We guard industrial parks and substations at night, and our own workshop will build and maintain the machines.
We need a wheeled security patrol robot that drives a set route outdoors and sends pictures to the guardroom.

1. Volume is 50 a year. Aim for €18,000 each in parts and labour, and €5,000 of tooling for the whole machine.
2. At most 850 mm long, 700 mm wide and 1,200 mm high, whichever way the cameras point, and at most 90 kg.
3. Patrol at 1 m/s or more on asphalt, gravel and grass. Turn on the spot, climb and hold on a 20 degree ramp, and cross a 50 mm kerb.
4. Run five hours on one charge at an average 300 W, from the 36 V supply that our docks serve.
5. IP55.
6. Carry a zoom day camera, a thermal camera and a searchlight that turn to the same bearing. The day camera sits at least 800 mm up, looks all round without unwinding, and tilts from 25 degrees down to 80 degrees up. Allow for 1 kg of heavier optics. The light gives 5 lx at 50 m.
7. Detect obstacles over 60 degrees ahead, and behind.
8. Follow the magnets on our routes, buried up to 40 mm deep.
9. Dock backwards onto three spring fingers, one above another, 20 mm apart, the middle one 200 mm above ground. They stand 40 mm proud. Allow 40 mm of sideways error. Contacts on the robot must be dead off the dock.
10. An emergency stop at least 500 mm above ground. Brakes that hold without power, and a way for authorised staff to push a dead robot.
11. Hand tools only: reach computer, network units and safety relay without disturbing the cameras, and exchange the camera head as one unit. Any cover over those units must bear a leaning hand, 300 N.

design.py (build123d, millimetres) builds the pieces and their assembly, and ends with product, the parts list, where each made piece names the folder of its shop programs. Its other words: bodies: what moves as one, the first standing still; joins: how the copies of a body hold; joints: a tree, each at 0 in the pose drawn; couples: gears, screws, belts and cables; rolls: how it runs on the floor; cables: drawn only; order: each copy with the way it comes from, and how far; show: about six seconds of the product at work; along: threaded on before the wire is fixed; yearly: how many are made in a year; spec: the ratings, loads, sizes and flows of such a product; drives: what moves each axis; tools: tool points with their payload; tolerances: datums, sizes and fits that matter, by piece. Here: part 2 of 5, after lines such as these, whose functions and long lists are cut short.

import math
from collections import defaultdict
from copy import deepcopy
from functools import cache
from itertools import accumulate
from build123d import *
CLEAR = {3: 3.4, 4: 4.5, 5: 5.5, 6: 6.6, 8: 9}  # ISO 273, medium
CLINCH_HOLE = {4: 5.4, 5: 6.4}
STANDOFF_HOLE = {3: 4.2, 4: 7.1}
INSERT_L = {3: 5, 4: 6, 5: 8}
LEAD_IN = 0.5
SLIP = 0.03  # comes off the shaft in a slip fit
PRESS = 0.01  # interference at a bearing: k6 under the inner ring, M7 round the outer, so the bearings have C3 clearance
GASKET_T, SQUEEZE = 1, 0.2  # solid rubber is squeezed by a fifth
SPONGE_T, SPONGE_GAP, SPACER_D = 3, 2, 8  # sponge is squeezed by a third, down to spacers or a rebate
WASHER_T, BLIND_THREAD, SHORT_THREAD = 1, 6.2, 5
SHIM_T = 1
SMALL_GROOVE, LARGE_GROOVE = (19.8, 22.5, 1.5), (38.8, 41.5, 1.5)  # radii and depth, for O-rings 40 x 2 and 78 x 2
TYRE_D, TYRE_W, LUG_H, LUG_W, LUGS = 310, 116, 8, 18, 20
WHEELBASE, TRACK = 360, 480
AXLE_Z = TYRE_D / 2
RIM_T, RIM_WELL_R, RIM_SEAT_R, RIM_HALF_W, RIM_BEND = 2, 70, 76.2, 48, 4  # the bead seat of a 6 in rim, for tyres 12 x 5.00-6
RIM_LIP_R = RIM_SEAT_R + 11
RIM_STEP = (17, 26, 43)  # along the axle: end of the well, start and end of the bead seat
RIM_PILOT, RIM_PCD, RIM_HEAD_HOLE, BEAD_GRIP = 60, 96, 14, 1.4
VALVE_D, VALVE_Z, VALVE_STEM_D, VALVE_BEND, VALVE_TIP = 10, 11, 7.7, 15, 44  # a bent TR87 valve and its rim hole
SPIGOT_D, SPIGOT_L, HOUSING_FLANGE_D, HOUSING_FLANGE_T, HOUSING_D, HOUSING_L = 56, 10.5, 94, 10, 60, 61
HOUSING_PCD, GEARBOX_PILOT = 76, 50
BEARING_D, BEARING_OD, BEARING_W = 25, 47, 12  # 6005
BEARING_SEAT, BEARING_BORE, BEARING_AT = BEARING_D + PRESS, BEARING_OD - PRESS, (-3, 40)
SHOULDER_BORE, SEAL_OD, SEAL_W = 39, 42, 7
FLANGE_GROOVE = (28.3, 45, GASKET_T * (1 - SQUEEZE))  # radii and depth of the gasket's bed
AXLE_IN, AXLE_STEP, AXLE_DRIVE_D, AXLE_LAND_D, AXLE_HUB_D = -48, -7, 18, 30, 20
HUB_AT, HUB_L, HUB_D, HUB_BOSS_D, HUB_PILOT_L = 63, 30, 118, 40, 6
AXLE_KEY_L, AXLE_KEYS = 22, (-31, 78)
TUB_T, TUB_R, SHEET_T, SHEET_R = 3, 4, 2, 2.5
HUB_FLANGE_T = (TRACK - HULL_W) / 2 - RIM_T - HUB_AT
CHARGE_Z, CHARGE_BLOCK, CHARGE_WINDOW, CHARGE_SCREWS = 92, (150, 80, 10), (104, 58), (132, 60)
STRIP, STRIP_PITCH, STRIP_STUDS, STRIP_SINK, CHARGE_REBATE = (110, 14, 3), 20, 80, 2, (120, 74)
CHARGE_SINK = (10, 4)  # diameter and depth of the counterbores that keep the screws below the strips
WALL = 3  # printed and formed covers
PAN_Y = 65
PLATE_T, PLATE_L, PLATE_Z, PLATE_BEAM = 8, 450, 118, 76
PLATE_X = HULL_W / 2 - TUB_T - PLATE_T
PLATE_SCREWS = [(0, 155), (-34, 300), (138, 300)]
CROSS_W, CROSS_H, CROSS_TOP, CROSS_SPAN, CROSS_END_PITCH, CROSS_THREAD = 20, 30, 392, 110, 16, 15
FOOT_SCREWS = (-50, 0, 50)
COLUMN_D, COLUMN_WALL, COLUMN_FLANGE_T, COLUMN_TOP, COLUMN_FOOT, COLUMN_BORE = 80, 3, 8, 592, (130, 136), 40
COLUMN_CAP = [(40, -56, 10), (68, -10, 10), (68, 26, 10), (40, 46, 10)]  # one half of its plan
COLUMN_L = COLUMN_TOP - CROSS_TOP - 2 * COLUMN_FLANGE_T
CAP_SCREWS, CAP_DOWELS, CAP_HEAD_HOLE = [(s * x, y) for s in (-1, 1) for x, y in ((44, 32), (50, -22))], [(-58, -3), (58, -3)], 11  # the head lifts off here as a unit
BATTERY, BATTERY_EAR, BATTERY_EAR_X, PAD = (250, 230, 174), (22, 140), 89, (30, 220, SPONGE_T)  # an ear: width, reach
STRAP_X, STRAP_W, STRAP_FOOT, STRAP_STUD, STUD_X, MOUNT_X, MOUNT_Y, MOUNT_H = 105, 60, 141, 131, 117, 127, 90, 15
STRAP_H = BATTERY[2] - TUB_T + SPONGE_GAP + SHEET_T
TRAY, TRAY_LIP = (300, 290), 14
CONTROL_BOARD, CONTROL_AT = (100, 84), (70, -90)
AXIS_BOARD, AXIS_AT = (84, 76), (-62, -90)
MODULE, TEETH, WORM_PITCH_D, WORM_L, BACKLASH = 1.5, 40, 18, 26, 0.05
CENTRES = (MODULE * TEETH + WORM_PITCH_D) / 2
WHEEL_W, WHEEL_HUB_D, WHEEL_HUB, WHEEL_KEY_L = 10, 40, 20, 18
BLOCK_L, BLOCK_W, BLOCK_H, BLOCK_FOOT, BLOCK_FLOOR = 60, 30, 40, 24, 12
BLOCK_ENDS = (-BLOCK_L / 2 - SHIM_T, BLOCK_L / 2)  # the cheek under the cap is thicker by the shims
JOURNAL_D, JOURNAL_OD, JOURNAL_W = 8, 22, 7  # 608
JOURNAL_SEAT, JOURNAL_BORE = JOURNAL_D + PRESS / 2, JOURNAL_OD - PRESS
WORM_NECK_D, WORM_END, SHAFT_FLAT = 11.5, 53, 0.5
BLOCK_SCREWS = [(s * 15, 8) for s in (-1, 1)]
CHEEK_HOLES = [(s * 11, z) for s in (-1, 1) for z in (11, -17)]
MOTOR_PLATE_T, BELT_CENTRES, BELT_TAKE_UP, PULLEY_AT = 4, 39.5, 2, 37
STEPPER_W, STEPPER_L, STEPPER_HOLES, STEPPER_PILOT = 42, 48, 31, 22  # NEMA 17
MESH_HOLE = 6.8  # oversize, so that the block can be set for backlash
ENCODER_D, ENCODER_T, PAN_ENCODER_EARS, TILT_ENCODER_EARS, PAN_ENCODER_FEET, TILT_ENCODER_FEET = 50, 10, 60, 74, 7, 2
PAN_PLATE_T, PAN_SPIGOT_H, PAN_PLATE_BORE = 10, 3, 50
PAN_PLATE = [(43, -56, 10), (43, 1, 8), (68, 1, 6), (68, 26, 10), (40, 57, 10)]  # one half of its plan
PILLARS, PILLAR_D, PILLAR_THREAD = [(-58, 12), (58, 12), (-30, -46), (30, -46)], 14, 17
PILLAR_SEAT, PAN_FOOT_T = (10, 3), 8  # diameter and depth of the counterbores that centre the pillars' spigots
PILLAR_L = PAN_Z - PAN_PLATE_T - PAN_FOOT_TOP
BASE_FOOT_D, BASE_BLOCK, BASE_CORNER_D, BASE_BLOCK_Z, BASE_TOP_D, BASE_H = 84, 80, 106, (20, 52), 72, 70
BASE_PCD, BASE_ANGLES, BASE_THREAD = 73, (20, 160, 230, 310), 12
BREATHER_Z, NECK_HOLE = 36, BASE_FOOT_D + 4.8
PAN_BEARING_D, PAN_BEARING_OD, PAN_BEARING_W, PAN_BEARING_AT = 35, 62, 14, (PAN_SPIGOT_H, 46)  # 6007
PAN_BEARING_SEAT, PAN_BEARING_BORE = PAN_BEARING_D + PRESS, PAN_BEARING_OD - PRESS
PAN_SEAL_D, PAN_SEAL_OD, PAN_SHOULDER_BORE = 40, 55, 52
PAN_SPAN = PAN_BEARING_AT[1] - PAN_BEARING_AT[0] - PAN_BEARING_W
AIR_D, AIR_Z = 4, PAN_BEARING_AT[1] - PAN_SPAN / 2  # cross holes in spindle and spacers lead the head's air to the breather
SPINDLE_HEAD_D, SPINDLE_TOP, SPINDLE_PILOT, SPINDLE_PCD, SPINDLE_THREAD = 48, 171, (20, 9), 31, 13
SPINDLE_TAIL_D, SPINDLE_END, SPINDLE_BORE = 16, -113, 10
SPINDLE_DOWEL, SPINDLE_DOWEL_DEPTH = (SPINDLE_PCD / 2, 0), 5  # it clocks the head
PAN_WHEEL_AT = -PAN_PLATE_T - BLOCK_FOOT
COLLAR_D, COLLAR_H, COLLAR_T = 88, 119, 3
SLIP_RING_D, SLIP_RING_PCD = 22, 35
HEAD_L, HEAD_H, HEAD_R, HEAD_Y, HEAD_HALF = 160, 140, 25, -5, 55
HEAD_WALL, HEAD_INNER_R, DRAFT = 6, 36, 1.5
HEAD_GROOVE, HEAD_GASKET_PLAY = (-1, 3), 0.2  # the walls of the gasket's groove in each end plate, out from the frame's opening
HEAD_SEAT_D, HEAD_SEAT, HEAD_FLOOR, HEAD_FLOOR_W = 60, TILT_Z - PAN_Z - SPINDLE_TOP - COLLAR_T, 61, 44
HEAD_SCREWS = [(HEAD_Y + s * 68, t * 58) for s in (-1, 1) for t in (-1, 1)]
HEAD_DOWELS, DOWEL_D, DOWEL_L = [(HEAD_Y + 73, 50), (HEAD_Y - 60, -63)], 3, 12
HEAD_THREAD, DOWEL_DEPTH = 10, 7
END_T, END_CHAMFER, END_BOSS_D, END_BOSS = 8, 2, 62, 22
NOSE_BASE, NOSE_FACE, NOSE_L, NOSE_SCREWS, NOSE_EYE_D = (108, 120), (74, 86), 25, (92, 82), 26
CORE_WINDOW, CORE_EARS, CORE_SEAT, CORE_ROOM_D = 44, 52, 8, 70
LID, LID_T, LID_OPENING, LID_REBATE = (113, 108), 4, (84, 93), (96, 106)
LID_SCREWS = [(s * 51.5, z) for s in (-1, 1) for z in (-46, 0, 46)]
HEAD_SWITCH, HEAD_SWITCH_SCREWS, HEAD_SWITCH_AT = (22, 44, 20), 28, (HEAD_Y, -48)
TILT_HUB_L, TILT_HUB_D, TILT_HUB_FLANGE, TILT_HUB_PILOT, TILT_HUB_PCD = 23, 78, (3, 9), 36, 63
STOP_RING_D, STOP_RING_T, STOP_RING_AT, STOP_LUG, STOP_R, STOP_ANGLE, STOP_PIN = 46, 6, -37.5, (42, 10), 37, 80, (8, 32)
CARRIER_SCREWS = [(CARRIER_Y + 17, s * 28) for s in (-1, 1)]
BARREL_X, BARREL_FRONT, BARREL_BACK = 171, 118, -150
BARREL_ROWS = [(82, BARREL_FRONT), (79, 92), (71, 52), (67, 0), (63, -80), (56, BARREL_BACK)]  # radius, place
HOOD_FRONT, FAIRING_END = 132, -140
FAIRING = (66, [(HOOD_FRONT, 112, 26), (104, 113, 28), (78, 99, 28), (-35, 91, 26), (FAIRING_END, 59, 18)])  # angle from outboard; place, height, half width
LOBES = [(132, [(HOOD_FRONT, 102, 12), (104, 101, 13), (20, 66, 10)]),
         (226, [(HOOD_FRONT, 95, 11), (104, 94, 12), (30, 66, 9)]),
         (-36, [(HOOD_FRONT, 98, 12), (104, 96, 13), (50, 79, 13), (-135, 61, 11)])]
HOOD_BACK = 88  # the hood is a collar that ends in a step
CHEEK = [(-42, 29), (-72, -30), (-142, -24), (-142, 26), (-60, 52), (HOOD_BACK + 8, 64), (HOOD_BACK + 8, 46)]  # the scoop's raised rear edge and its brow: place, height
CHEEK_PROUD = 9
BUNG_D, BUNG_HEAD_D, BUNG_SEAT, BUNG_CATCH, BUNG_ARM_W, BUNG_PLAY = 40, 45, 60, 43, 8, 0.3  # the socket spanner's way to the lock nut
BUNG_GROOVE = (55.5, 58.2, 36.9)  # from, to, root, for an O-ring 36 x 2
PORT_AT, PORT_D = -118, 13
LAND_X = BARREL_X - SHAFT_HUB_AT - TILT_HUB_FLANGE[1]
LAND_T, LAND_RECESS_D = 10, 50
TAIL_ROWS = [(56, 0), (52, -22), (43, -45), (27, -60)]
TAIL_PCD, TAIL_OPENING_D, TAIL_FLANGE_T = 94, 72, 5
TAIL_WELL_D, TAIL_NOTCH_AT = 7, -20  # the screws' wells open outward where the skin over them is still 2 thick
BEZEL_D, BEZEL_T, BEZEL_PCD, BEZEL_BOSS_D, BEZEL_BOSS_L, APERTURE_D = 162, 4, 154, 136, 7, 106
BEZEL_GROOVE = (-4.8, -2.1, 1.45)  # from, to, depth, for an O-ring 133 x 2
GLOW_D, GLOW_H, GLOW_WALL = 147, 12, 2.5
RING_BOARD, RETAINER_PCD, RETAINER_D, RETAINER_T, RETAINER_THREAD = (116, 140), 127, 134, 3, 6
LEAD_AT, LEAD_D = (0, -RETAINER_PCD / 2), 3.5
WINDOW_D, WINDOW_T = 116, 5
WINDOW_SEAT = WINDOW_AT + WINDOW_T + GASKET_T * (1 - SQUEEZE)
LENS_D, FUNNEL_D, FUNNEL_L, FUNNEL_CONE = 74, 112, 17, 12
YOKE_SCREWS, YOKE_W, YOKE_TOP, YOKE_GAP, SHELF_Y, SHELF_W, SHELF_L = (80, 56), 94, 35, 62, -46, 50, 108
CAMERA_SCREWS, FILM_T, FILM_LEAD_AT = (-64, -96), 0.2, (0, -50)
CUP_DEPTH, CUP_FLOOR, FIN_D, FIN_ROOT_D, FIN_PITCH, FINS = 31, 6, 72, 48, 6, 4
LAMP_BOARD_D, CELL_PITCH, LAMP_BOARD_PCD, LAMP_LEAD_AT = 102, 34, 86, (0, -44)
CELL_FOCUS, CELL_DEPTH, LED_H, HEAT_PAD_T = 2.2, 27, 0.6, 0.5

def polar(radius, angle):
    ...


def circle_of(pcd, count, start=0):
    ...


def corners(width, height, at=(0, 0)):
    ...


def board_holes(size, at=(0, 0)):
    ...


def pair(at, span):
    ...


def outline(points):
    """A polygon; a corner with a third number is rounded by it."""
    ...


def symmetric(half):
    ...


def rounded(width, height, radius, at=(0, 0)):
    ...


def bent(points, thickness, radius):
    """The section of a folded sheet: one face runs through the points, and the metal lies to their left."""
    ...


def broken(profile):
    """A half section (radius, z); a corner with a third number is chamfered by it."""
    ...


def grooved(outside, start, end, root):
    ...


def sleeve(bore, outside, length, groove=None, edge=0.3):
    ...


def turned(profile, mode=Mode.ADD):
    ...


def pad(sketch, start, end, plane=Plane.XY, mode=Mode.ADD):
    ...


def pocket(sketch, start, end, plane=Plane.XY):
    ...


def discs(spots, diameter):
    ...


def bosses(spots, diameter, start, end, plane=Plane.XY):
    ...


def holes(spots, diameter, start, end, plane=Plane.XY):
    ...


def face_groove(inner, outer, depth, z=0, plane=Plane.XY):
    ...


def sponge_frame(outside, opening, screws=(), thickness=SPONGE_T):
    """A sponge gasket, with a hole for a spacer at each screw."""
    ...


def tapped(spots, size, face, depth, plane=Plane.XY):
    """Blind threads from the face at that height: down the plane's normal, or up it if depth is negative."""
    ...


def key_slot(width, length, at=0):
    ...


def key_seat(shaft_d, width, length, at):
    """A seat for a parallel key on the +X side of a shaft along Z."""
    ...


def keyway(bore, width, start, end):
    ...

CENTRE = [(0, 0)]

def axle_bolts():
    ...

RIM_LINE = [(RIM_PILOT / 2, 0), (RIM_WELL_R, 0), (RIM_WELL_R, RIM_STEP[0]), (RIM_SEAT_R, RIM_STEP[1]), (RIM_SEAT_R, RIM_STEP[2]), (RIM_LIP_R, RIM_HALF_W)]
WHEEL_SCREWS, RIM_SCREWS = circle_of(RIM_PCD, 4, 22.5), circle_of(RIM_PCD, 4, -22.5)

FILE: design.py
@cache
def make_rim_half():
    """Two of these, back to back, make a split rim. Screws of its own hold it against the tube's 1 bar when the wheel is off."""
    with BuildPart() as rim:
        revolve(Plane.XZ * bent(RIM_LINE, RIM_T, RIM_BEND), Axis.Z)
        holes(WHEEL_SCREWS + RIM_SCREWS, CLEAR[8], 0, RIM_T)
        holes([(0, VALVE_Z)], VALVE_D, RIM_WELL_R - 4, RIM_WELL_R + 1, Plane.YZ)
    return rim.part


def tyre_section(crown, inset=0):
    """The casing's section out to that crown radius: bead, sidewall, shoulder and crown."""
    half, seat = TYRE_W / 2 - inset, RIM_SEAT_R + (inset or -BEAD_GRIP)
    side = [(seat, RIM_STEP[2] - (inset or BEAD_GRIP / 2), RIM_BEND), (RIM_LIP_R + 26.4, RIM_HALF_W + 12 - inset, 40 - 2 * inset), (crown - 10, half - 5, 14 - inset), (crown, 16, 60)]
    return Plane.XZ * outline(side + [(r, -z, radius) for r, z, radius in side[::-1]])


@cache
def make_tyre():
    """A pneumatic tyre on its tube, with staggered chevron lugs, each in two blocks."""
    crown = TYRE_D / 2
    with BuildPart() as lugs:
        for s in (-1, 1):
            row = Plane.YZ.rotated((0, 0, s * 90 / LUGS))
            for (y0, z0), (y1, z1) in (((18, 0.5), (-6, 25)), ((-10, 29), (-26, 50))):
                pad(outline([(y0, s * z0), (y0 + LUG_W, s * z0), (y1 + LUG_W, s * z1), (y1, s * z1)]), crown - 32, crown + 1, row)
        turned([(0, -52), (crown - 14, -52), (crown - 3, -27), (crown, -10), (crown, 10), (crown - 3, 27), (crown - 14, 52), (0, 52)], Mode.INTERSECT)
    with BuildPart() as tyre:
        revolve(tyre_section(crown - LUG_H), Axis.Z)
        add([Rot(0, 0, 360 * k / LUGS) * deepcopy(lugs.part) for k in range(LUGS)], clean=False)
        revolve(tyre_section(crown - LUG_H - 5, 5), Axis.Z, mode=Mode.SUBTRACT)
        pocket(key_slot(VALVE_D, 2 * VALVE_Z + VALVE_D), RIM_SEAT_R - 2 * BEAD_GRIP, RIM_SEAT_R + 6, Plane.YZ)
    return tyre.part


# ======== Neck

PAN_BORE_TOP = PAN_BEARING_AT[1] + PAN_BEARING_W
PAN_BASE = [(PAN_BEARING_BORE / 2, 0, LEAD_IN), (BASE_FOOT_D / 2, 0, LEAD_IN), (BASE_FOOT_D / 2, BASE_BLOCK_Z[0]), (BASE_CORNER_D / 2, BASE_BLOCK_Z[0], 2),
            (BASE_CORNER_D / 2, BASE_BLOCK_Z[1], 2), (BASE_TOP_D / 2, BASE_BLOCK_Z[1]), (BASE_TOP_D / 2, BASE_H, 1), (PAN_SEAL_OD / 2, BASE_H, LEAD_IN),
            (PAN_SEAL_OD / 2, BASE_H - SEAL_W), (PAN_SHOULDER_BORE / 2, BASE_H - SEAL_W), (PAN_SHOULDER_BORE / 2, PAN_BORE_TOP), (PAN_BEARING_BORE / 2, PAN_BORE_TOP)]
BASE_SCREWS = [polar(BASE_PCD / 2, a) for a in BASE_ANGLES]


@cache
def make_pan_base():
    """The neck: it holds both pan bearings and the seal. Its middle is milled square."""
    with BuildPart() as base:
        turned(PAN_BASE)
        with BuildSketch(Plane.XY.offset(BASE_BLOCK_Z[0] - 1)):
            Circle(BASE_CORNER_D)
            Rectangle(BASE_BLOCK, BASE_BLOCK, mode=Mode.SUBTRACT)
        extrude(amount=BASE_H, mode=Mode.SUBTRACT)
        tapped(BASE_SCREWS, 5, 0, -BASE_THREAD)
        holes([(0, BREATHER_Z)], 8, -BASE_BLOCK / 2, 0, Plane.YZ)
    return base.part


NECK_COLLAR = [(SPINDLE_PILOT[0] / 2, 0, LEAD_IN), (BASE_TOP_D / 2 + 3, 0), (BASE_TOP_D / 2 + 3, COLLAR_T - COLLAR_H, LEAD_IN), (COLLAR_D / 2 - 2, COLLAR_T - COLLAR_H, LEAD_IN),
               (COLLAR_D / 2 - 2, -15), (COLLAR_D / 2, -13), (COLLAR_D / 2, COLLAR_T, 2), (SPINDLE_PILOT[0] / 2, COLLAR_T)]


@cache
def make_neck_collar():
    """A rain skirt that turns with the head and overhangs the pan seal."""
    with BuildPart() as collar:
        turned(NECK_COLLAR)
        face_groove(*SMALL_GROOVE, COLLAR_T - SMALL_GROOVE[2])
        holes(circle_of(SPINDLE_PCD, 4, 45), CLEAR[5], 0, COLLAR_T)
        holes([SPINDLE_DOWEL], CLEAR[DOWEL_D], 0, COLLAR_T)
    return collar.part


# ======== Centre housing. Frame and plates are drawn with Z along the tilt axis, X to the rear and Y up.

HEAD_TOP = Plane((HEAD_Y, HEAD_H / 2, 0), (1, 0, 0), (0, 1, 0))
HEAD_FRONT = HEAD_Y - HEAD_L / 2


def head_outline(grow=0):
    return rounded(HEAD_L + 2 * grow, HEAD_H + 2 * grow, HEAD_R + grow, (HEAD_Y, 0))


def head_opening(grow=0):
    return rounded(HEAD_L - 2 * (HEAD_WALL - grow), HEAD_H - 2 * (HEAD_WALL - grow), HEAD_INNER_R + grow, (HEAD_Y, 0))


def head_groove(inset=0):
    with BuildSketch() as band:
        add(head_opening(HEAD_GROOVE[1] - inset))
        add(head_opening(HEAD_GROOVE[0] + inset), mode=Mode.SUBTRACT)
    return band.sketch


def drafted(section, half, lean, mode=Mode.ADD):
    """A body that tapers from the parting at z = 0 to both ends; section(0) is its outline at the frame's faces."""
    loft([Plane.XY.offset(z) * section((HEAD_HALF - abs(z)) * math.tan(math.radians(lean))) for z in (-half, 0, half)], ruled=True, mode=mode)


def floor_strip(grow, stock=0):
    """The raised land inside the frame on which the spindle's screws seat."""
    half = HEAD_FLOOR_W / 2 + 1.5 * grow
    return symmetric([(half + 6, -HEAD_FLOOR - 6), (half - stock, stock - HEAD_FLOOR)])


def core_window():
    return rounded(CORE_WINDOW, CORE_WINDOW, 8)


@cache
def make_head_frame():
    """A sand-cast ring, machined on both ends, on the front, on top and on both sides of its seat."""
    with BuildPart() as frame:
        drafted(head_outline, HEAD_HALF, DRAFT)
        drafted(head_opening, HEAD_HALF, -DRAFT, Mode.SUBTRACT)
        drafted(floor_strip, HEAD_HALF, DRAFT)
        bosses(CENTRE, HEAD_SEAT_D, HEAD_H / 2 - 2, HEAD_SEAT, Plane.XZ)
        split(bisect_by=Plane.YZ.offset(HEAD_FRONT))
        split(bisect_by=HEAD_TOP, keep=Keep.BOTTOM)
        pocket(rounded(*LID_OPENING, 8), -10, 0, HEAD_TOP)
        pocket(rounded(*LID_REBATE, 12), -SPONGE_GAP, 0, HEAD_TOP)
        tapped(LID_SCREWS, 3, 0, SHORT_THREAD, HEAD_TOP)
        holes(CENTRE, SPINDLE_PILOT[0], HEAD_FLOOR, HEAD_SEAT, Plane.XZ)
        holes(circle_of(SPINDLE_PCD, 4, 45), CLEAR[5], HEAD_FLOOR, HEAD_SEAT, Plane.XZ)
        holes([SPINDLE_DOWEL[::-1]], DOWEL_D + SLIP, HEAD_FLOOR, HEAD_SEAT, Plane.XZ)
        pocket(core_window(), HEAD_FRONT, HEAD_FRONT + 12, Plane.YZ)
        tapped(corners(*NOSE_SCREWS[::-1]), 3, HEAD_FRONT, -SHORT_THREAD, Plane.YZ)
        for s in (-1, 1):
            tapped(HEAD_SCREWS, 4, s * HEAD_HALF, s * HEAD_THREAD)
            holes(HEAD_DOWELS, DOWEL_D - PRESS, s * HEAD_HALF, s * (HEAD_HALF - DOWEL_DEPTH))
            holes(HEAD_DOWELS, DOWEL_D - 0.2, s * HEAD_HALF, s * (HEAD_HALF - DOWEL_DEPTH - 0.6))
    return frame.part


@cache
def make_head_lid():
    """Under it lie the tilt belt, the worm's mesh for greasing, the axis board and the code ring's set screw."""
    with BuildPart() as lid:
        pad(rounded(*LID, 6), 0, LID_T)
        holes(LID_SCREWS, CLEAR[3], 0, LID_T)
    return lid.part


@cache
def make_lid_gasket():
    return sponge_frame(rounded(LID_REBATE[0] - 0.4, LID_REBATE[1] - 0.4, 12), rounded(*LID_OPENING, 8))


def end_plate(side):
    """Its inner face lies on z = 0 and seats on the frame, so the groove sets the gasket's squeeze; the sleeve for bearing and seal stands out toward that side."""
    with BuildPart() as plate:
        pad(head_outline(), 0, side * END_T)
        chamfer(plate.edges().group_by(Axis.Z)[-(side > 0)], END_CHAMFER)
        bosses(CENTRE, END_BOSS_D, side * END_T, side * END_BOSS)
        bore = [(0, 0), (BEARING_BORE / 2 + LEAD_IN, 0), (BEARING_BORE / 2, LEAD_IN), (BEARING_BORE / 2, BEARING_W), (SHOULDER_BORE / 2, BEARING_W), (SHOULDER_BORE / 2, END_BOSS - SEAL_W),
                (SEAL_OD / 2, END_BOSS - SEAL_W), (SEAL_OD / 2, END_BOSS - LEAD_IN), (SEAL_OD / 2 + LEAD_IN, END_BOSS), (0, END_BOSS)]
        turned([(r, side * z) for r, z in bore], Mode.SUBTRACT)
        pocket(head_groove(), 0, side * SPONGE_GAP)
        holes(HEAD_SCREWS, CLEAR[4], 0, side * END_T)
        holes(HEAD_DOWELS, DOWEL_D + SLIP, 0, side * END_T)
    return plate.part


DRIVE_PLATE_SCREWS = [(CENTRES + y, x) for x, y in BLOCK_SCREWS]
SWITCH_SCREWS = [(HEAD_SWITCH_AT[0] + s * HEAD_SWITCH_SCREWS / 2, HEAD_SWITCH_AT[1]) for s in (-1, 1)]
STOP_PIN_HOLE = STOP_PIN[0] - 2 * PRESS
STOP_PINS = [polar(STOP_R, s * STOP_ANGLE) for s in (-1, 1)]


@cache
def make_drive_plate():
    with BuildPart() as plate:
        add(end_plate(1))
        holes(DRIVE_PLATE_SCREWS, MESH_HOLE, 0, END_T)
        holes(CARRIER_SCREWS + SWITCH_SCREWS, CLEAR[4], 0, END_T)
    return plate.part


@cache
def make_encoder_plate():
    with BuildPart() as plate:
        add(end_plate(-1))
        holes(STOP_PINS, STOP_PIN_HOLE, -END_T, 0)
        tapped(circle_of(TILT_ENCODER_EARS, 2), 3, 0, SHORT_THREAD)
    return plate.part


@cache
def make_nose():
    """The bevelled front of the centre housing; the thermal core looks out through it."""
    with BuildPart() as nose:
        loft([rounded(*NOSE_BASE, 12), Plane.XY.offset(4) * rounded(*NOSE_BASE, 12), Plane.XY.offset(NOSE_L) * rounded(*NOSE_FACE, 7)], ruled=True)
        holes(CENTRE, CORE_ROOM_D, 0, NOSE_L - WALL)
        face_groove(*LARGE_GROOVE)
        bosses(CENTRE, NOSE_EYE_D + 8, NOSE_L - 6, NOSE_L - 1)
        bosses(pair((0, 0), CORE_EARS), 10, CORE_SEAT, NOSE_L - 1)
        holes(pair((0, 0), CORE_EARS), 4, CORE_SEAT, CORE_SEAT + INSERT_L[3] + 2)
        with Locations((0, 0, NOSE_L)):
            CounterBoreHole(NOSE_EYE_D / 2 - 5, NOSE_EYE_D / 2 + 1, 4)
            with Locations(*corners(*NOSE_SCREWS)):
                CounterBoreHole(CLEAR[3] / 2 + 0.1, 3.4, NOSE_L - 4)
    return nose.part


# ======== Barrels. Z is the optical axis and Y is up.


def pod(rows, inset=0, mode=Mode.ADD):
    """A smooth body of revolution through rows of radius and place."""
    with BuildSketch() as section:
        with BuildLine():
            side = Spline(*[(r - inset, z) for r, z in rows])
            Polyline(side @ 1, (0, rows[-1][1]), (0, rows[0][1]), side @ 0)
        make_face()
    revolve(Plane.XZ.rotated((0, 0, -90)) * section.sketch, Axis.Z, mode=mode)


def lobe(angle, rows, inset=0, mode=Mode.ADD):
    """A rib along the barrel that ends in a petal of the hood."""
    root, flare, sections = 40, 0.42, []
    for z, height, half in rows:
        top, half = height - inset, half - inset
        wide = half + flare * (top - root)
        sections.append(Plane.XY.offset(z).rotated((0, 0, angle)) * outline([(root, -wide), (top, -half, 8 - inset), (top, half, 8 - inset), (root, wide)]))
    loft(sections, ruled=True, mode=mode)


@cache
def make_lamp_barrel():
    """The left barrel, with its outboard side toward +X."""
    collar = 10
    with BuildPart() as cheek:
        pod(BARREL_ROWS, -CHEEK_PROUD)
        pad(outline([(y, z, 6) for z, y in CHEEK]), 30, 100, Plane.YZ, Mode.INTERSECT)
    with BuildPart() as room:
        lobe(*FAIRING, WALL)
        split(bisect_by=Plane.XY.offset(FAIRING_END + WALL))  # the fairing's end wall
        pod(BARREL_ROWS, WALL)
        pad(discs(CENTRE, 300), BARREL_BACK + collar, BARREL_FRONT - collar, mode=Mode.INTERSECT)
        holes(CENTRE, BUNG_HEAD_D + 2 * WALL, BUNG_CATCH - 2, 100, Plane.YZ)
    with BuildPart() as barrel:
        pod(BARREL_ROWS)
        turned([(0, HOOD_BACK), (BEZEL_D / 2 + 1.5, HOOD_BACK, 1.5), (BEZEL_D / 2 + 1.5, BARREL_FRONT), (0, BARREL_FRONT)])
        for angle, rows in (FAIRING, *LOBES):
            lobe(angle, rows)
        add(cheek.part)
        bosses(CENTRE, TILT_HUB_D + 2, -LAND_X, -40, Plane.YZ)
        add(room.part, mode=Mode.SUBTRACT)
        mouth = BEZEL_BOSS_D / 2 + 0.15
        turned([(0, BARREL_FRONT - collar - 1), (mouth, BARREL_FRONT - collar - 1), (mouth, BARREL_FRONT, 1), (BEZEL_D / 2 + 2, BARREL_FRONT),
                (BEZEL_D / 2 + 2, HOOD_FRONT + 1), (0, HOOD_FRONT + 1)], Mode.SUBTRACT)
        holes(circle_of(BEZEL_PCD, 6), 4, BARREL_FRONT - INSERT_L[3] - 3, BARREL_FRONT)
        holes(CENTRE, TAIL_OPENING_D, BARREL_BACK, BARREL_BACK + collar + 1)
        holes(circle_of(TAIL_PCD, 4, 45), 4, BARREL_BACK, BARREL_BACK + INSERT_L[3] + 2)
        face_groove(*LARGE_GROOVE, BARREL_BACK)
        face_groove(*SMALL_GROOVE, -LAND_X, Plane.YZ)
        holes(CENTRE, TILT_HUB_PILOT + 0.4, -LAND_X, -40, Plane.YZ)
        holes(CENTRE, LAND_RECESS_D, LAND_T - LAND_X, -40, Plane.YZ)
        holes(circle_of(TILT_HUB_PCD, 4, 45), 6, -LAND_X, INSERT_L[5] + 4 - LAND_X, Plane.YZ)
        holes([(0, PORT_AT)], PORT_D, 63, 80, Plane.YZ)
        holes(CENTRE, BUNG_HEAD_D + BUNG_PLAY, BUNG_SEAT, 80, Plane.YZ)
        holes(CENTRE, BUNG_D, 0, BUNG_SEAT, Plane.YZ)
        loft([Plane.YZ.offset(BUNG_SEAT + more - 1) * discs(CENTRE, BUNG_D + 2 * more) for more in (-0.5, 1)], mode=Mode.SUBTRACT)
        pocket(outline(corners(2 * BUNG_D - 20, BUNG_ARM_W + 2 * BUNG_PLAY)), BUNG_CATCH - 3, BUNG_CATCH, Plane.YZ)
    return barrel.part


@cache
def make_barrel_bung():
    """It lies flush in the scoop. Two barbed arms snap into notches, which clock it; they are pinched from the open tail."""
    spigot, neck, tip = (BUNG_D - BUNG_PLAY) / 2, BUNG_GROOVE[0] - 1.5, BUNG_CATCH - 3.5
    with BuildPart() as stem:
        turned([(spigot - 1.5, tip), (spigot - 0.3, tip), (spigot + 0.7, BUNG_CATCH - 0.8), (spigot + 0.7, BUNG_CATCH - 0.1), (spigot, BUNG_CATCH - 0.1),
                (spigot, BUNG_GROOVE[0]), (BUNG_GROOVE[2] / 2, BUNG_GROOVE[0]), (BUNG_GROOVE[2] / 2, BUNG_GROOVE[1]), (spigot, BUNG_GROOVE[1]),
                (spigot, BUNG_SEAT), (spigot - 4, BUNG_SEAT), (spigot - 4, neck), (spigot - 1.5, neck)])
        for s in (-1, 1):
            pocket(outline(corners(2 * BUNG_D, BUNG_D, (0, s * (BUNG_D + BUNG_ARM_W) / 2))), tip, neck)
    with BuildPart() as bung:
        pod(BARREL_ROWS)
        pad(discs(CENTRE, BUNG_HEAD_D), BUNG_SEAT, 80, Plane.YZ, Mode.INTERSECT)
        add(Plane.YZ * stem.part)
    return bung.part


@cache
def make_camera_barrel():
    with BuildPart() as barrel:
        add(make_lamp_barrel())
        mirror(about=Plane.YZ, mode=Mode.REPLACE)
    return barrel.part


@cache
def make_tail_cap():
    screws, end = circle_of(TAIL_PCD, 4, 45), TAIL_ROWS[-1][1]
    with BuildPart() as room:
        pod(TAIL_ROWS, WALL + 1)
        pad(discs(CENTRE, 120), end + WALL, -TAIL_FLANGE_T, mode=Mode.INTERSECT)
        holes(screws, 13, end, 0)
    with BuildPart() as cap:
        pod(TAIL_ROWS)
        add(room.part, mode=Mode.SUBTRACT)
        holes(CENTRE, TAIL_OPENING_D, -TAIL_FLANGE_T - 1, 0)
        holes(screws, CLEAR[3] + 0.2, -TAIL_FLANGE_T, 0)
        holes(screws, TAIL_WELL_D, end, -TAIL_FLANGE_T)
        with BuildSketch() as notches:
            with PolarLocations(TAIL_PCD / 2, 4, 45):
                Rectangle(TAIL_WELL_D, TAIL_WELL_D, align=(Align.MIN, Align.CENTER))
        pocket(notches.sketch, end, TAIL_NOTCH_AT)
    return cap.part


BEZEL = [(WINDOW_D / 2 + 1, -BEZEL_BOSS_L, LEAD_IN), (BEZEL_BOSS_D / 2, -BEZEL_BOSS_L, LEAD_IN), (BEZEL_BOSS_D / 2, BEZEL_GROOVE[0]),
         (BEZEL_BOSS_D / 2 - BEZEL_GROOVE[2], BEZEL_GROOVE[0]), (BEZEL_BOSS_D / 2 - BEZEL_GROOVE[2], BEZEL_GROOVE[1]), (BEZEL_BOSS_D / 2, BEZEL_GROOVE[1]),
         (BEZEL_BOSS_D / 2, 0), (BEZEL_D / 2, 0), (BEZEL_D / 2, BEZEL_T, 1), (APERTURE_D / 2, BEZEL_T), (APERTURE_D / 2, WINDOW_SEAT), (WINDOW_D / 2 + 1, WINDOW_SEAT)]
RETAINER_SCREWS = circle_of(RETAINER_PCD, 4, 45)
RING_SCREWS = circle_of(RETAINER_PCD, 3, 90)


@cache
def make_bezel():
    """It carries the window and the optics behind, and the ring board in front."""
    with BuildPart() as bezel:
        turned(BEZEL)
        holes(circle_of(BEZEL_PCD, 6), CLEAR[3], 0, BEZEL_T)
        tapped(RETAINER_SCREWS, 3, -BEZEL_BOSS_L, -RETAINER_THREAD)
        tapped(RING_SCREWS, 3, BEZEL_T, RETAINER_THREAD)
        holes([LEAD_AT], LEAD_D, -BEZEL_BOSS_L, BEZEL_T)
    return bezel.part


LIGHT_RING = [(APERTURE_D / 2, 0), (GLOW_D / 2, 0), (GLOW_D / 2, GLOW_H, 1.5), (APERTURE_D / 2 + 3, GLOW_H)]
LED_CHANNEL = (RING_BOARD[0] / 2 - 0.3, GLOW_D / 2 - GLOW_WALL, GLOW_H - WALL)  # radii and depth


@cache
def make_light_ring():
    """A diffuser that straddles the ring board, and is centred by it."""
    with BuildPart() as ring:
        turned(LIGHT_RING)
        face_groove(*LED_CHANNEL)
    return ring.part


# ======== Optics behind the bezels, from the bezel's back

FUNNEL = [(APERTURE_D / 2, 0), (LENS_D / 2 + 1.5, -FUNNEL_CONE), (LENS_D / 2 + 1.5, -FUNNEL_L), (FUNNEL_D / 2, -FUNNEL_L, LEAD_IN), (FUNNEL_D / 2, -RETAINER_T),
          (RETAINER_D / 2, -RETAINER_T, LEAD_IN), (RETAINER_D / 2, 0)]
CUP_BACK = -CUP_DEPTH - CUP_FLOOR
FIN_GROOVES = [(CUP_BACK - k * FIN_PITCH - FIN_PITCH / 2, CUP_BACK - k * FIN_PITCH) for k in range(FINS)]
LAMP_CUP = [(0, -CUP_DEPTH), (0, CUP_BACK - FINS * FIN_PITCH), (FIN_D / 2, CUP_BACK - FINS * FIN_PITCH, LEAD_IN),
            *[p for low, high in FIN_GROOVES[::-1] for p in ((FIN_D / 2, low), (FIN_ROOT_D / 2, low), (FIN_ROOT_D / 2, high), (FIN_D / 2, high))][:-1],
            (FUNNEL_D / 2, CUP_BACK, 1), (FUNNEL_D / 2, -RETAINER_T), (RETAINER_D / 2, -RETAINER_T, LEAD_IN), (RETAINER_D / 2, 0), (APERTURE_D / 2, 0, LEAD_IN), (APERTURE_D / 2, -CUP_DEPTH)]


def retainer_holes():
    holes(RETAINER_SCREWS, CLEAR[3], -RETAINER_T, 0)
    holes([LEAD_AT], LEAD_D, -RETAINER_T, 0)


@cache
def make_lens_funnel():
    """It clamps the window, shades the lens and carries the camera bracket."""
    with BuildPart() as funnel:
        turned(FUNNEL)
        retainer_holes()
        holes([FILM_LEAD_AT], LEAD_D, -FUNNEL_L, 0)
        tapped(corners(*YOKE_SCREWS), 3, -FUNNEL_L, -RETAINER_THREAD)
    return funnel.part


LAMP_SCREWS = circle_of(LAMP_BOARD_PCD, 3, 90)


@cache
def make_lamp_cup():
    """It clamps the window and is the searchlight's heat sink."""
    with BuildPart() as cup:
        turned(LAMP_CUP)
        retainer_holes()
        holes(LAMP_SCREWS, 3, CUP_BACK, -CUP_DEPTH)
        holes([LAMP_LEAD_AT], LEAD_D, CUP_BACK, -CUP_DEPTH)
    return cup.part


@cache
def make_thermal_pad():
    """It insulates the searchlight board's copper from the cup, and passes its heat."""
    with BuildPart() as sheet:
        bosses(CENTRE, LAMP_BOARD_D, 0, HEAT_PAD_T)
        holes(LAMP_SCREWS + [LAMP_LEAD_AT], LEAD_D, 0, HEAT_PAD_T)
    return sheet.part


@cache
def make_window_gasket():
    with BuildPart() as gasket:
        bosses(CENTRE, WINDOW_D + 1.6, 0, GASKET_T)
        holes(CENTRE, APERTURE_D, 0, GASKET_T)
    return gasket.part


@cache
def make_camera_bracket():
    """A yoke round the lens, with a shelf folded back under the zoom block."""
    half, gap, foot = YOKE_W / 2, YOKE_GAP / 2, SHELF_Y + SHEET_T + SHEET_R
    with BuildPart() as bracket:
        pad(outline([(-half, foot, 12), (half, foot, 12), (half, YOKE_TOP, 6), (gap, YOKE_TOP, 2), (gap, 0), (-gap, 0), (-gap, YOKE_TOP, 2), (-half, YOKE_TOP, 6)]), -SHEET_T, 0)
        pad(bent([(foot + 5, 0), (SHELF_Y, 0), (SHELF_Y, -SHELF_L)], SHEET_T, SHEET_R), -SHELF_W / 2, SHELF_W / 2, Plane.YZ)
        holes(CENTRE, YOKE_GAP, -SHEET_T, 0)
        holes(corners(*YOKE_SCREWS), CLEAR[3], -SHEET_T, 0)
        holes([(0, z) for z in CAMERA_SCREWS], CLEAR[4] + 0.5, -SHELF_Y, -SHELF_Y - SHEET_T, Plane.XZ)
    return bracket.part


# ======== Axle cartridge

CLIP_W, BORE_CLIP_W = 1.2, 1.75  # DIN 471 25, DIN 472 47
BEARING_END = BEARING_AT[1] + BEARING_W
BORE_GROOVE = (BEARING_AT[0] - BORE_CLIP_W - 0.2, BEARING_AT[0], 49.5)
AXLE_GROOVE = (BEARING_AT[0] - CLIP_W - 0.2, BEARING_AT[0], 23.9)
HOUSING = [(GEARBOX_PILOT / 2, -SPIGOT_L, LEAD_IN), ((SPIGOT_D - SLIP) / 2, -SPIGOT_L, LEAD_IN), ((SPIGOT_D - SLIP) / 2, 0), (HOUSING_FLANGE_D / 2, 0, LEAD_IN),
           (HOUSING_FLANGE_D / 2, HOUSING_FLANGE_T, 1), (HOUSING_D / 2, HOUSING_FLANGE_T), (HOUSING_D / 2, HOUSING_L, 2), (SEAL_OD / 2, HOUSING_L, LEAD_IN),
           (SEAL_OD / 2, HOUSING_L - SEAL_W), (SHOULDER_BORE / 2, HOUSING_L - SEAL_W), (SHOULDER_BORE / 2, BEARING_END), (BEARING_BORE / 2, BEARING_END),
           (BEARING_BORE / 2, BORE_GROOVE[1]), (BORE_GROOVE[2] / 2, BORE_GROOVE[1]), (BORE_GROOVE[2] / 2, BORE_GROOVE[0]), (BEARING_BORE / 2, BORE_GROOVE[0]),
           (BEARING_BORE / 2, 3 - SPIGOT_L, LEAD_IN), (GEARBOX_PILOT / 2, 3 - SPIGOT_L)]
AXLE_END, AXLE_THREAD = HUB_AT + HUB_L - 0.5, 18

AXLE = [(0, AXLE_IN), ((AXLE_DRIVE_D - SLIP) / 2, AXLE_IN, 1), ((AXLE_DRIVE_D - SLIP) / 2, AXLE_STEP), (BEARING_SEAT / 2, AXLE_STEP, LEAD_IN), (BEARING_SEAT / 2, AXLE_GROOVE[0]),
        (AXLE_GROOVE[2] / 2, AXLE_GROOVE[0]), (AXLE_GROOVE[2] / 2, AXLE_GROOVE[1]), (BEARING_SEAT / 2, AXLE_GROOVE[1]), (BEARING_SEAT / 2, BEARING_END),
        (AXLE_LAND_D / 2, BEARING_END, 0.8), (AXLE_LAND_D / 2, HUB_AT, LEAD_IN), ((AXLE_HUB_D - SLIP) / 2, HUB_AT), ((AXLE_HUB_D - SLIP) / 2, AXLE_END, 1), (0, AXLE_END)]
HUB = [(AXLE_HUB_D / 2, 0, 0.8), (HUB_D / 2, 0, LEAD_IN), (HUB_D / 2, HUB_FLANGE_T, 2), (RIM_PILOT / 2 - 0.2, HUB_FLANGE_T), (RIM_PILOT / 2 - 0.2, HUB_FLANGE_T + HUB_PILOT_L, 1),
       (HUB_BOSS_D / 2, HUB_FLANGE_T + HUB_PILOT_L), (HUB_BOSS_D / 2, HUB_L, 1.5), (AXLE_HUB_D / 2, HUB_L, LEAD_IN)]
AXLE_SPAN = BEARING_AT[1] - BEARING_AT[0] - BEARING_W
AXLE_SPACER, AXLE_SLEEVE = sleeve(41, BEARING_OD - 0.2, AXLE_SPAN), sleeve(BEARING_D + 0.1, 31, AXLE_SPAN)


def lathe_piece(profile):
    with BuildPart() as piece:
        turned(profile)
    return piece.part


@cache
def make_bearing_housing():
    with BuildPart() as housing:
        turned(HOUSING)
        face_groove(*FLANGE_GROOVE)
        holes(circle_of(HOUSING_PCD, 4, 45), CLEAR[6], 0, HOUSING_FLANGE_T)
    return housing.part


@cache
def make_axle_gasket():
    """It seals round the spigot and round each screw."""
    with BuildPart() as gasket:
        bosses(CENTRE, 2 * FLANGE_GROOVE[1] - 1.5, 0, GASKET_T)
        holes(CENTRE, 2 * FLANGE_GROOVE[0] + 6, 0, GASKET_T)
        holes(circle_of(HOUSING_PCD, 4, 45), CLEAR[6], 0, GASKET_T)
    return gasket.part


@cache
def make_axle():
    with BuildPart() as axle:
        turned(AXLE)
        key_seat(AXLE_DRIVE_D, 6, AXLE_KEY_L, AXLE_KEYS[0])
        key_seat(AXLE_HUB_D, 6, AXLE_KEY_L, AXLE_KEYS[1])
        tapped(CENTRE, 8, AXLE_END, AXLE_THREAD)
    return axle.part


@cache
def make_axle_spacer():
    return lathe_piece(AXLE_SPACER)


@cache
def make_axle_inner_spacer():
    """It backs the outer bearing's inner ring while the axle is pressed in, so that no force passes the balls."""
    return lathe_piece(AXLE_SLEEVE)


@cache
def make_wheel_hub():
    with BuildPart() as hub:
        turned(HUB)
        keyway(AXLE_HUB_D, 6, 0, HUB_L)
        holes(WHEEL_SCREWS, 8, 0, HUB_FLANGE_T)
        holes(RIM_SCREWS, RIM_HEAD_HOLE, 0, HUB_FLANGE_T)
    return hub.part


# ======== Frame, battery straps, tray and charging contacts

CROSS_YS = [PAN_Y + s * CROSS_SPAN / 2 for s in (-1, 1)]
CROSS_SCREWS = [spot for y in CROSS_YS for spot in pair((y, CROSS_TOP - CROSS_H / 2), CROSS_END_PITCH)]
AXLES = [(s * WHEELBASE / 2, AXLE_Z) for s in (-1, 1)]


def on_plate(spots):
    return [(y, z - AXLE_Z, *more) for y, z, *more in spots]


@cache
def make_side_plate():
    """A beam between the axles, with a trestle up to the cross members."""
    half, beam, left, right = PLATE_L / 2, PLATE_Z + PLATE_BEAM, CROSS_YS[0] - CROSS_W, CROSS_YS[1] + CROSS_W
    with BuildPart() as plate:
        pad(outline(on_plate([(-half, PLATE_Z, 8), (half, PLATE_Z, 8), (half, beam, 8), (165, beam, 12), (right, CROSS_TOP + 4, 6), (left, CROSS_TOP + 4, 6), (-100, beam, 12), (-half, beam, 8)])), 0, PLATE_T)
        pocket(outline(on_plate([(-76, 176, 10), (136, 176, 10), (110, 356, 10), (10, 356, 10)])), 0, PLATE_T)
        holes(on_plate(AXLES), SPIGOT_D, 0, PLATE_T)
        holes(on_plate(axle_bolts() + CROSS_SCREWS), CLEAR[6], 0, PLATE_T)
        holes(on_plate(PLATE_SCREWS), 6, 0, PLATE_T)
    return plate.part


@cache
def make_cross_member():
    with BuildPart() as member:
        Box(2 * PLATE_X, CROSS_W, CROSS_H)
        holes([(x, 0) for x in FOOT_SCREWS], 8, -CROSS_H / 2, CROSS_H / 2)
        for s in (-1, 1):
            tapped(pair((0, 0), CROSS_END_PITCH), 6, s * PLATE_X, s * CROSS_THREAD, Plane.YZ)
    return member.part


FOOT_HOLES = [(x, s * CROSS_SPAN / 2) for s in (-1, 1) for x in FOOT_SCREWS]
SLIP_RING_SCREWS = circle_of(SLIP_RING_PCD, 3, 90)
CAP_DOWEL_HOLE, PAN_FOOT_BORE = DOWEL_D + 0.1, SLIP_RING_D + 0.1


@cache
def make_column_foot():
    with BuildPart() as foot:
        pad(rounded(*COLUMN_FOOT, 10), 0, COLUMN_FLANGE_T)
        holes(CENTRE, COLUMN_BORE, 0, COLUMN_FLANGE_T)
        holes(FOOT_HOLES, CLEAR[8] + 1, 0, COLUMN_FLANGE_T)
    return foot.part


@cache
def make_column_tube():
    with BuildPart() as tube:
        bosses(CENTRE, COLUMN_D, 0, COLUMN_L)
        holes(CENTRE, COLUMN_D - 2 * COLUMN_WALL, 0, COLUMN_L)
    return tube.part


def cap_plate(thickness, dowel_hole):
    with BuildPart() as plate:
        pad(symmetric(COLUMN_CAP), 0, thickness)
        holes(CENTRE, COLUMN_BORE, 0, thickness)
        holes(CAP_SCREWS, CLEAR[6], 0, thickness)
        holes(PILLARS, CAP_HEAD_HOLE, 0, thickness)
        holes(CAP_DOWELS, dowel_hole, 0, thickness)
    return plate.part


@cache
def make_column_cap():
    return cap_plate(COLUMN_FLANGE_T, CAP_DOWEL_HOLE)


@cache
def make_column_shim():
    """Cap and pedestal are measured from the plinth, and as many of these go under the head as bring the neck within 0.5 of its height."""
    return cap_plate(SHIM_T, CLEAR[DOWEL_D])


@cache
def make_pan_foot():
    """The head's mounting plate. The pillars' spigots centre it, with encoder and slip ring, on the pan axis."""
    with BuildPart() as foot:
        pad(symmetric(COLUMN_CAP), 0, PAN_FOOT_T)
        holes(CENTRE, PAN_FOOT_BORE, 0, PAN_FOOT_T)
        with Locations(*[(x, y, PAN_FOOT_T) for x, y in PILLARS]):
            CounterBoreHole(CLEAR[6] / 2, PILLAR_SEAT[0] / 2, PILLAR_SEAT[1])
        holes(SLIP_RING_SCREWS + circle_of(PAN_ENCODER_EARS, 2), 3, 0, PAN_FOOT_T)
        holes(CAP_SCREWS, 6, 0, PAN_FOOT_T)
        holes(CAP_DOWELS, DOWEL_D - PRESS, 0, PAN_FOOT_T)
    return foot.part


PILLAR_SPIGOT_R, PILLAR_SPIGOT_L = (PILLAR_SEAT[0] - SLIP) / 2, PILLAR_SEAT[1] - 0.5
PILLAR_END = [(0, -PILLAR_SPIGOT_L), (PILLAR_SPIGOT_R, -PILLAR_SPIGOT_L, LEAD_IN), (PILLAR_SPIGOT_R, 0), (PILLAR_D / 2, 0, LEAD_IN)]
PILLAR = PILLAR_END + [(r, PILLAR_L - z, *edge) for r, z, *edge in PILLAR_END[::-1]]


@cache
def make_pillar():
    with BuildPart() as pillar:
        turned(PILLAR)
        tapped(CENTRE, 6, PILLAR_L + PILLAR_SPIGOT_L, PILLAR_THREAD)
        tapped(CENTRE, 6, -PILLAR_SPIGOT_L, -PILLAR_THREAD)
    return pillar.part


@cache
def make_battery_strap():
    leg, top = BATTERY[1] / 2 + 0.5, STRAP_H - SHEET_T
    with BuildPart() as strap:
        pad(bent([(-STRAP_FOOT, 0), (-leg, 0), (-leg, top), (leg, top), (leg, 0), (STRAP_FOOT, 0)], SHEET_T, SHEET_R), -STRAP_W / 2, STRAP_W / 2, Plane.YZ)
        holes(pair((STUD_X - STRAP_X, 0), 2 * STRAP_STUD), CLEAR[5] + 0.5, 0, SHEET_T)
        holes(pair((BATTERY_EAR_X - STRAP_X, 0), 2 * STRAP_STUD), CLINCH_HOLE[5], 0, SHEET_T)
        holes(pair((MOUNT_X - STRAP_X, 0), 2 * MOUNT_Y), 4, top, STRAP_H)
    return strap.part


@cache
def make_battery_pad():
    with BuildPart() as mat:
        pad(rounded(*PAD[:2], 3), 0, PAD[2])
    return mat.part


@cache
def make_tray():
    half = TRAY[1] / 2
    with BuildPart() as tray:
        pad(bent([(-half, -TRAY_LIP), (-half, 0), (half, 0), (half, -TRAY_LIP)], SHEET_T, SHEET_R), -TRAY[0] / 2, TRAY[0] / 2, Plane.YZ)
        holes(corners(2 * MOUNT_X, 2 * MOUNT_Y), CLEAR[4] + 0.5, 0, SHEET_T)
        holes(board_holes(CONTROL_BOARD, CONTROL_AT) + board_holes(AXIS_BOARD, AXIS_AT), STANDOFF_HOLE[3], 0, SHEET_T)
    return tray.part


STRIP_ROWS = [k * STRIP_PITCH for k in (-1, 0, 1)]
STUD_SPOTS = [(s * STRIP_STUDS / 2, 0) for s in (-1, 1)]


def strip_bed(y):
    return rounded(STRIP[0] + 0.6, STRIP[1] + 0.6, 5.3, (0, y))


@cache
def make_contact_block():
    length, width, height = CHARGE_BLOCK
    with BuildPart() as block:
        pad(rounded(length, width, 6), 0, height)
        pocket(rounded(*CHARGE_REBATE, 8), 0, SPONGE_GAP)
        for y in STRIP_ROWS:
            pocket(strip_bed(y), height - STRIP_SINK, height)
            holes([(x, y) for x, _ in STUD_SPOTS], CLEAR[4], 0, height)
        holes(corners(*CHARGE_SCREWS), CLEAR[4] + 0.5, 0, height)
        holes(corners(*CHARGE_SCREWS), CHARGE_SINK[0], height - CHARGE_SINK[1], height)
    return block.part


@cache
def make_contact_gasket():
    return sponge_frame(rounded(CHARGE_REBATE[0] - 0.4, CHARGE_REBATE[1] - 0.4, 8), rounded(*CHARGE_WINDOW, 5))


@cache
def make_charging_strip():
    with BuildPart() as strip:
        pad(rounded(*STRIP[:2], 5), 0, STRIP[2])
        holes(STUD_SPOTS, 4, 0, STRIP[2])
    return strip.part


# ======== Worm drive

WORM_R, WORM_SHOULDER = WORM_PITCH_D / 2 + MODULE, BLOCK_L / 2 - JOURNAL_W
WORM = [(0, -BLOCK_L / 2), (JOURNAL_SEAT / 2, -BLOCK_L / 2, LEAD_IN), (JOURNAL_SEAT / 2, -WORM_SHOULDER), (WORM_NECK_D / 2, -WORM_SHOULDER), (WORM_NECK_D / 2, -WORM_L / 2),
        (WORM_R, -WORM_L / 2, 2.5), (WORM_R, WORM_L / 2, 2.5), (WORM_NECK_D / 2, WORM_L / 2), (WORM_NECK_D / 2, WORM_SHOULDER), (JOURNAL_SEAT / 2, WORM_SHOULDER),
        (JOURNAL_SEAT / 2, WORM_END, LEAD_IN), (0, WORM_END)]
WORM_LEAD, FLANK = math.pi * MODULE, math.tan(math.radians(20))
WORM_ROOT_R = WORM_PITCH_D / 2 - 1.25 * MODULE
WORM_ROOT_W = WORM_LEAD / 2 + BACKLASH - 2.5 * MODULE * FLANK
WHEEL_R = MODULE * (TEETH + 3) / 2


@cache
def make_worm():
    """One start, right-handed, with hardened and polished flanks. A groove faces +X at z = 0."""
    top = WORM_R + 0.2
    mouth = WORM_ROOT_W / 2 + (top - WORM_ROOT_R) * FLANK
    with BuildPart() as turn:
        section = Plane.XZ * outline([(WORM_ROOT_R, -WORM_ROOT_W / 2), (top, -mouth), (top, mouth), (WORM_ROOT_R, WORM_ROOT_W / 2)])
        sweep(section, Edge.make_helix(WORM_LEAD, WORM_LEAD, WORM_PITCH_D / 2), is_frenet=True)
    with BuildPart() as worm:
        revolve(Plane.XZ.rotated((0, 0, 100)) * outline(broken(WORM)), Axis.Z)
        for k in range(-4, 4):
            add(Pos(0, 0, k * WORM_LEAD) * deepcopy(turn.part), clean=False, mode=Mode.SUBTRACT)
        pocket(outline(corners(4, JOURNAL_D, (JOURNAL_D / 2 - SHAFT_FLAT + 2, 0))), PULLEY_AT, WORM_END)
    return worm.part


def gear_outline(z):
    """The wheel's section z off its middle: involutes that mesh with the worm's section there. One tooth lies on +X."""
    pitch, worm = MODULE * TEETH / 2, WORM_PITCH_D / 2
    reach, screw = math.hypot(worm, z), WORM_LEAD / (2 * math.pi)
    root, tip = (min(WHEEL_R, CENTRES - math.sqrt(r * r - z * z)) for r in (WORM_R + MODULE / 4, worm - MODULE))

    def flank(r, side):
        base = pitch * math.cos(math.atan(FLANK * worm / reach - side * screw * z / reach**2))
        involute = lambda radius: math.tan(math.acos(base / radius)) - math.acos(base / radius)
        half = (WORM_LEAD / 2 - BACKLASH) / 2 + (reach - worm) * FLANK
        return math.degrees(screw * math.atan(z / worm) / pitch + side * (half / pitch + involute(pitch) - involute(max(r, base))))

    with BuildSketch() as gear:
        with BuildLine():
            edges = []
            for angle in (360 * k / TEETH for k in range(TEETH)):
                rise, fall = ([polar(r, angle + flank(r, s)) for r in (root, (root + tip) / 2, tip)] for s in (-1, 1))
                edges += [Edge.make_three_point_arc(*rise), Edge.make_line(rise[2], fall[2]), Edge.make_three_point_arc(*fall[::-1]),
                          Edge.make_line(fall[0], polar(root, angle + 360 / TEETH + flank(root, -1)))]
            add(edges)
        make_face()
    return gear.sketch


@cache
def make_worm_wheel():
    """Its throat wraps the worm, so the teeth bear along lines: about 200 MPa at 10 N m. The mesh is packed with adhesive worm-gear grease."""
    with BuildPart() as wheel:
        loft([Plane.XY.offset(z) * gear_outline(z) for z in (-WHEEL_W / 2, 0, WHEEL_W / 2)], clean=False)
        turned([(0, -WHEEL_HUB), (WHEEL_HUB_D / 2, -WHEEL_HUB, LEAD_IN), (WHEEL_HUB_D / 2, -WHEEL_W / 2), (0, -WHEEL_W / 2)])
        bore = BEARING_D / 2
        turned([(0, -WHEEL_HUB), (bore + LEAD_IN, -WHEEL_HUB), (bore, LEAD_IN - WHEEL_HUB), (bore, WHEEL_W / 2 - LEAD_IN), (bore + LEAD_IN, WHEEL_W / 2), (0, WHEEL_W / 2)], Mode.SUBTRACT)
        keyway(BEARING_D, 8, -WHEEL_HUB, WHEEL_W / 2)
    return wheel.part


CHEEK_THREAD = 7


@cache
def make_worm_block():
    """Two cheeks, reamed in line for the worm's bearings. Shims under the cap, picked in steps of 0.05, take up the end play to 0.1 degree of the wheel."""
    with BuildPart() as block:
        pad(outline(corners(BLOCK_W, BLOCK_H, (0, BLOCK_H / 2 - BLOCK_FOOT))), *BLOCK_ENDS, Plane.YZ)
        pocket(outline(corners(BLOCK_L - 2 * JOURNAL_W, BLOCK_W)), -BLOCK_FLOOR, BLOCK_H)
        holes(CENTRE, JOURNAL_BORE, *BLOCK_ENDS, Plane.YZ)
        holes([spot for spot in CHEEK_HOLES if spot[1] > 0], 3, *BLOCK_ENDS, Plane.YZ)
        for s, end in zip((-1, 1), BLOCK_ENDS):
            tapped([spot for spot in CHEEK_HOLES if spot[1] < 0], 3, end, s * CHEEK_THREAD, Plane.YZ)
        holes(BLOCK_SCREWS, 6, -BLOCK_FOOT, -BLOCK_FLOOR)
    return block.part


def cheek_plate(width, top):
    """A plate on a cheek that holds the bearing's outer ring."""
    pad(rounded(width, top + BLOCK_FOOT - 1, 2, (0, (top - BLOCK_FOOT + 1) / 2)), 0, MOTOR_PLATE_T)
    holes(CENTRE, JOURNAL_OD - 5, 0, MOTOR_PLATE_T)
    holes(CHEEK_HOLES, CLEAR[3], 0, MOTOR_PLATE_T)


@cache
def make_bearing_cap():
    with BuildPart() as cap:
        cheek_plate(BLOCK_W + 2, BLOCK_H - BLOCK_FOOT)
    return cap.part


STEPPER_SCREWS = corners(STEPPER_HOLES, STEPPER_HOLES, (0, BELT_CENTRES))


@cache
def make_motor_plate():
    """Its slots let the stepper slide to tension the belt."""
    with BuildPart() as plate:
        cheek_plate(STEPPER_W, BELT_CENTRES + STEPPER_W / 2 + 1)
        with BuildSketch():
            with Locations(*STEPPER_SCREWS):
                SlotCenterToCenter(BELT_TAKE_UP, CLEAR[3], rotation=90)
            with Locations((0, BELT_CENTRES)):
                SlotCenterToCenter(BELT_TAKE_UP, STEPPER_PILOT + 0.4, rotation=90)
        extrude(amount=MOTOR_PLATE_T, mode=Mode.SUBTRACT)
    return plate.part


# ======== Pan joint

PAN_BLOCK_SCREWS = [(x, CENTRES + y) for x, y in BLOCK_SCREWS]
SPINDLE_NUT = PAN_WHEEL_AT - WHEEL_W / 2
SPINDLE_RELIEF, SPINDLE_THREAD_END = (SPINDLE_NUT - 0.5, SPINDLE_NUT + 2.5, 22.7), SPINDLE_NUT - 10
SPINDLE_SHOULDER = PAN_SPIGOT_H + 0.5
WHEEL_KEY_AT = 9.5  # from the middle of the teeth toward the hub
SPINDLE_AIRWAY, SPACER_AIRWAY = (AIR_Z - 3, AIR_Z + 3, 32), (6, PAN_SPAN - 6, 59)  # grooves that join the cross holes: from, to, root
SPINDLE = [(SPINDLE_BORE / 2, SPINDLE_END, LEAD_IN), (SPINDLE_TAIL_D / 2, SPINDLE_END, LEAD_IN), (SPINDLE_TAIL_D / 2, SPINDLE_THREAD_END), (BEARING_D / 2, SPINDLE_THREAD_END, 1.2),
           (BEARING_D / 2, SPINDLE_RELIEF[0]), (SPINDLE_RELIEF[2] / 2, SPINDLE_RELIEF[0]), (SPINDLE_RELIEF[2] / 2, SPINDLE_RELIEF[1]), (BEARING_D / 2, SPINDLE_RELIEF[1]),
           (BEARING_D / 2, SPINDLE_SHOULDER), (PAN_BEARING_SEAT / 2, SPINDLE_SHOULDER, LEAD_IN), *grooved(PAN_BEARING_SEAT, *SPINDLE_AIRWAY),
           (PAN_BEARING_SEAT / 2, PAN_BORE_TOP), (PAN_SEAL_D / 2, PAN_BORE_TOP, LEAD_IN),
           (PAN_SEAL_D / 2, BASE_H + 2), (SPINDLE_HEAD_D / 2, BASE_H + 2, LEAD_IN), (SPINDLE_HEAD_D / 2, SPINDLE_TOP, LEAD_IN), ((SPINDLE_PILOT[0] - SLIP) / 2, SPINDLE_TOP),
           ((SPINDLE_PILOT[0] - SLIP) / 2, SPINDLE_TOP + SPINDLE_PILOT[1], LEAD_IN), (SPINDLE_BORE / 2, SPINDLE_TOP + SPINDLE_PILOT[1])]
PAN_SPACER, PAN_INNER_SPACER = sleeve(55, PAN_BEARING_OD - 0.4, PAN_SPAN, SPACER_AIRWAY), sleeve(PAN_BEARING_D + 0.1, 42, PAN_SPAN)
PAN_SLEEVE = sleeve(BEARING_D + 0.1, 42, PAN_SPIGOT_H - PAN_WHEEL_AT - WHEEL_HUB)


@cache
def make_pan_plate():
    with BuildPart() as plate:
        pad(symmetric(PAN_PLATE), -PAN_PLATE_T, 0)
        bosses(CENTRE, PAN_BEARING_OD - 2 * SLIP, 0, PAN_SPIGOT_H)
        holes(CENTRE, PAN_PLATE_BORE, -PAN_PLATE_T, PAN_SPIGOT_H)
        holes(PILLARS, CLEAR[6], -PAN_PLATE_T, 0)
        holes(PILLARS, PILLAR_SEAT[0], -PAN_PLATE_T, PILLAR_SEAT[1] - PAN_PLATE_T)
        holes(BASE_SCREWS, CLEAR[5], -PAN_PLATE_T, 0)
        holes(PAN_BLOCK_SCREWS, MESH_HOLE, -PAN_PLATE_T, 0)
    return plate.part


@cache
def make_pan_spindle():
    with BuildPart() as spindle:
        turned(SPINDLE)
        key_seat(BEARING_D, 8, WHEEL_KEY_L, PAN_WHEEL_AT + WHEEL_KEY_AT)
        tapped(circle_of(SPINDLE_PCD, 4, 45), 5, SPINDLE_TOP, SPINDLE_THREAD)
        holes([SPINDLE_DOWEL], DOWEL_D - PRESS, SPINDLE_TOP - DOWEL_DEPTH, SPINDLE_TOP)
        holes([(0, AIR_Z)], AIR_D, 0, PAN_BEARING_D, Plane.YZ)
    return spindle.part


def aired_spacer(profile):
    with BuildPart() as spacer:
        turned(profile)
        holes([(0, PAN_SPAN / 2)], AIR_D, 0, PAN_BEARING_OD, Plane.YZ)
    return spacer.part


@cache
def make_pan_spacer():
    return aired_spacer(PAN_SPACER)


@cache
def make_pan_inner_spacer():
    """As long as the outer one: the press and the lock nut load the inner rings through it, and not the balls."""
    return aired_spacer(PAN_INNER_SPACER)


@cache
def make_pan_sleeve():
    return lathe_piece(PAN_SLEEVE)
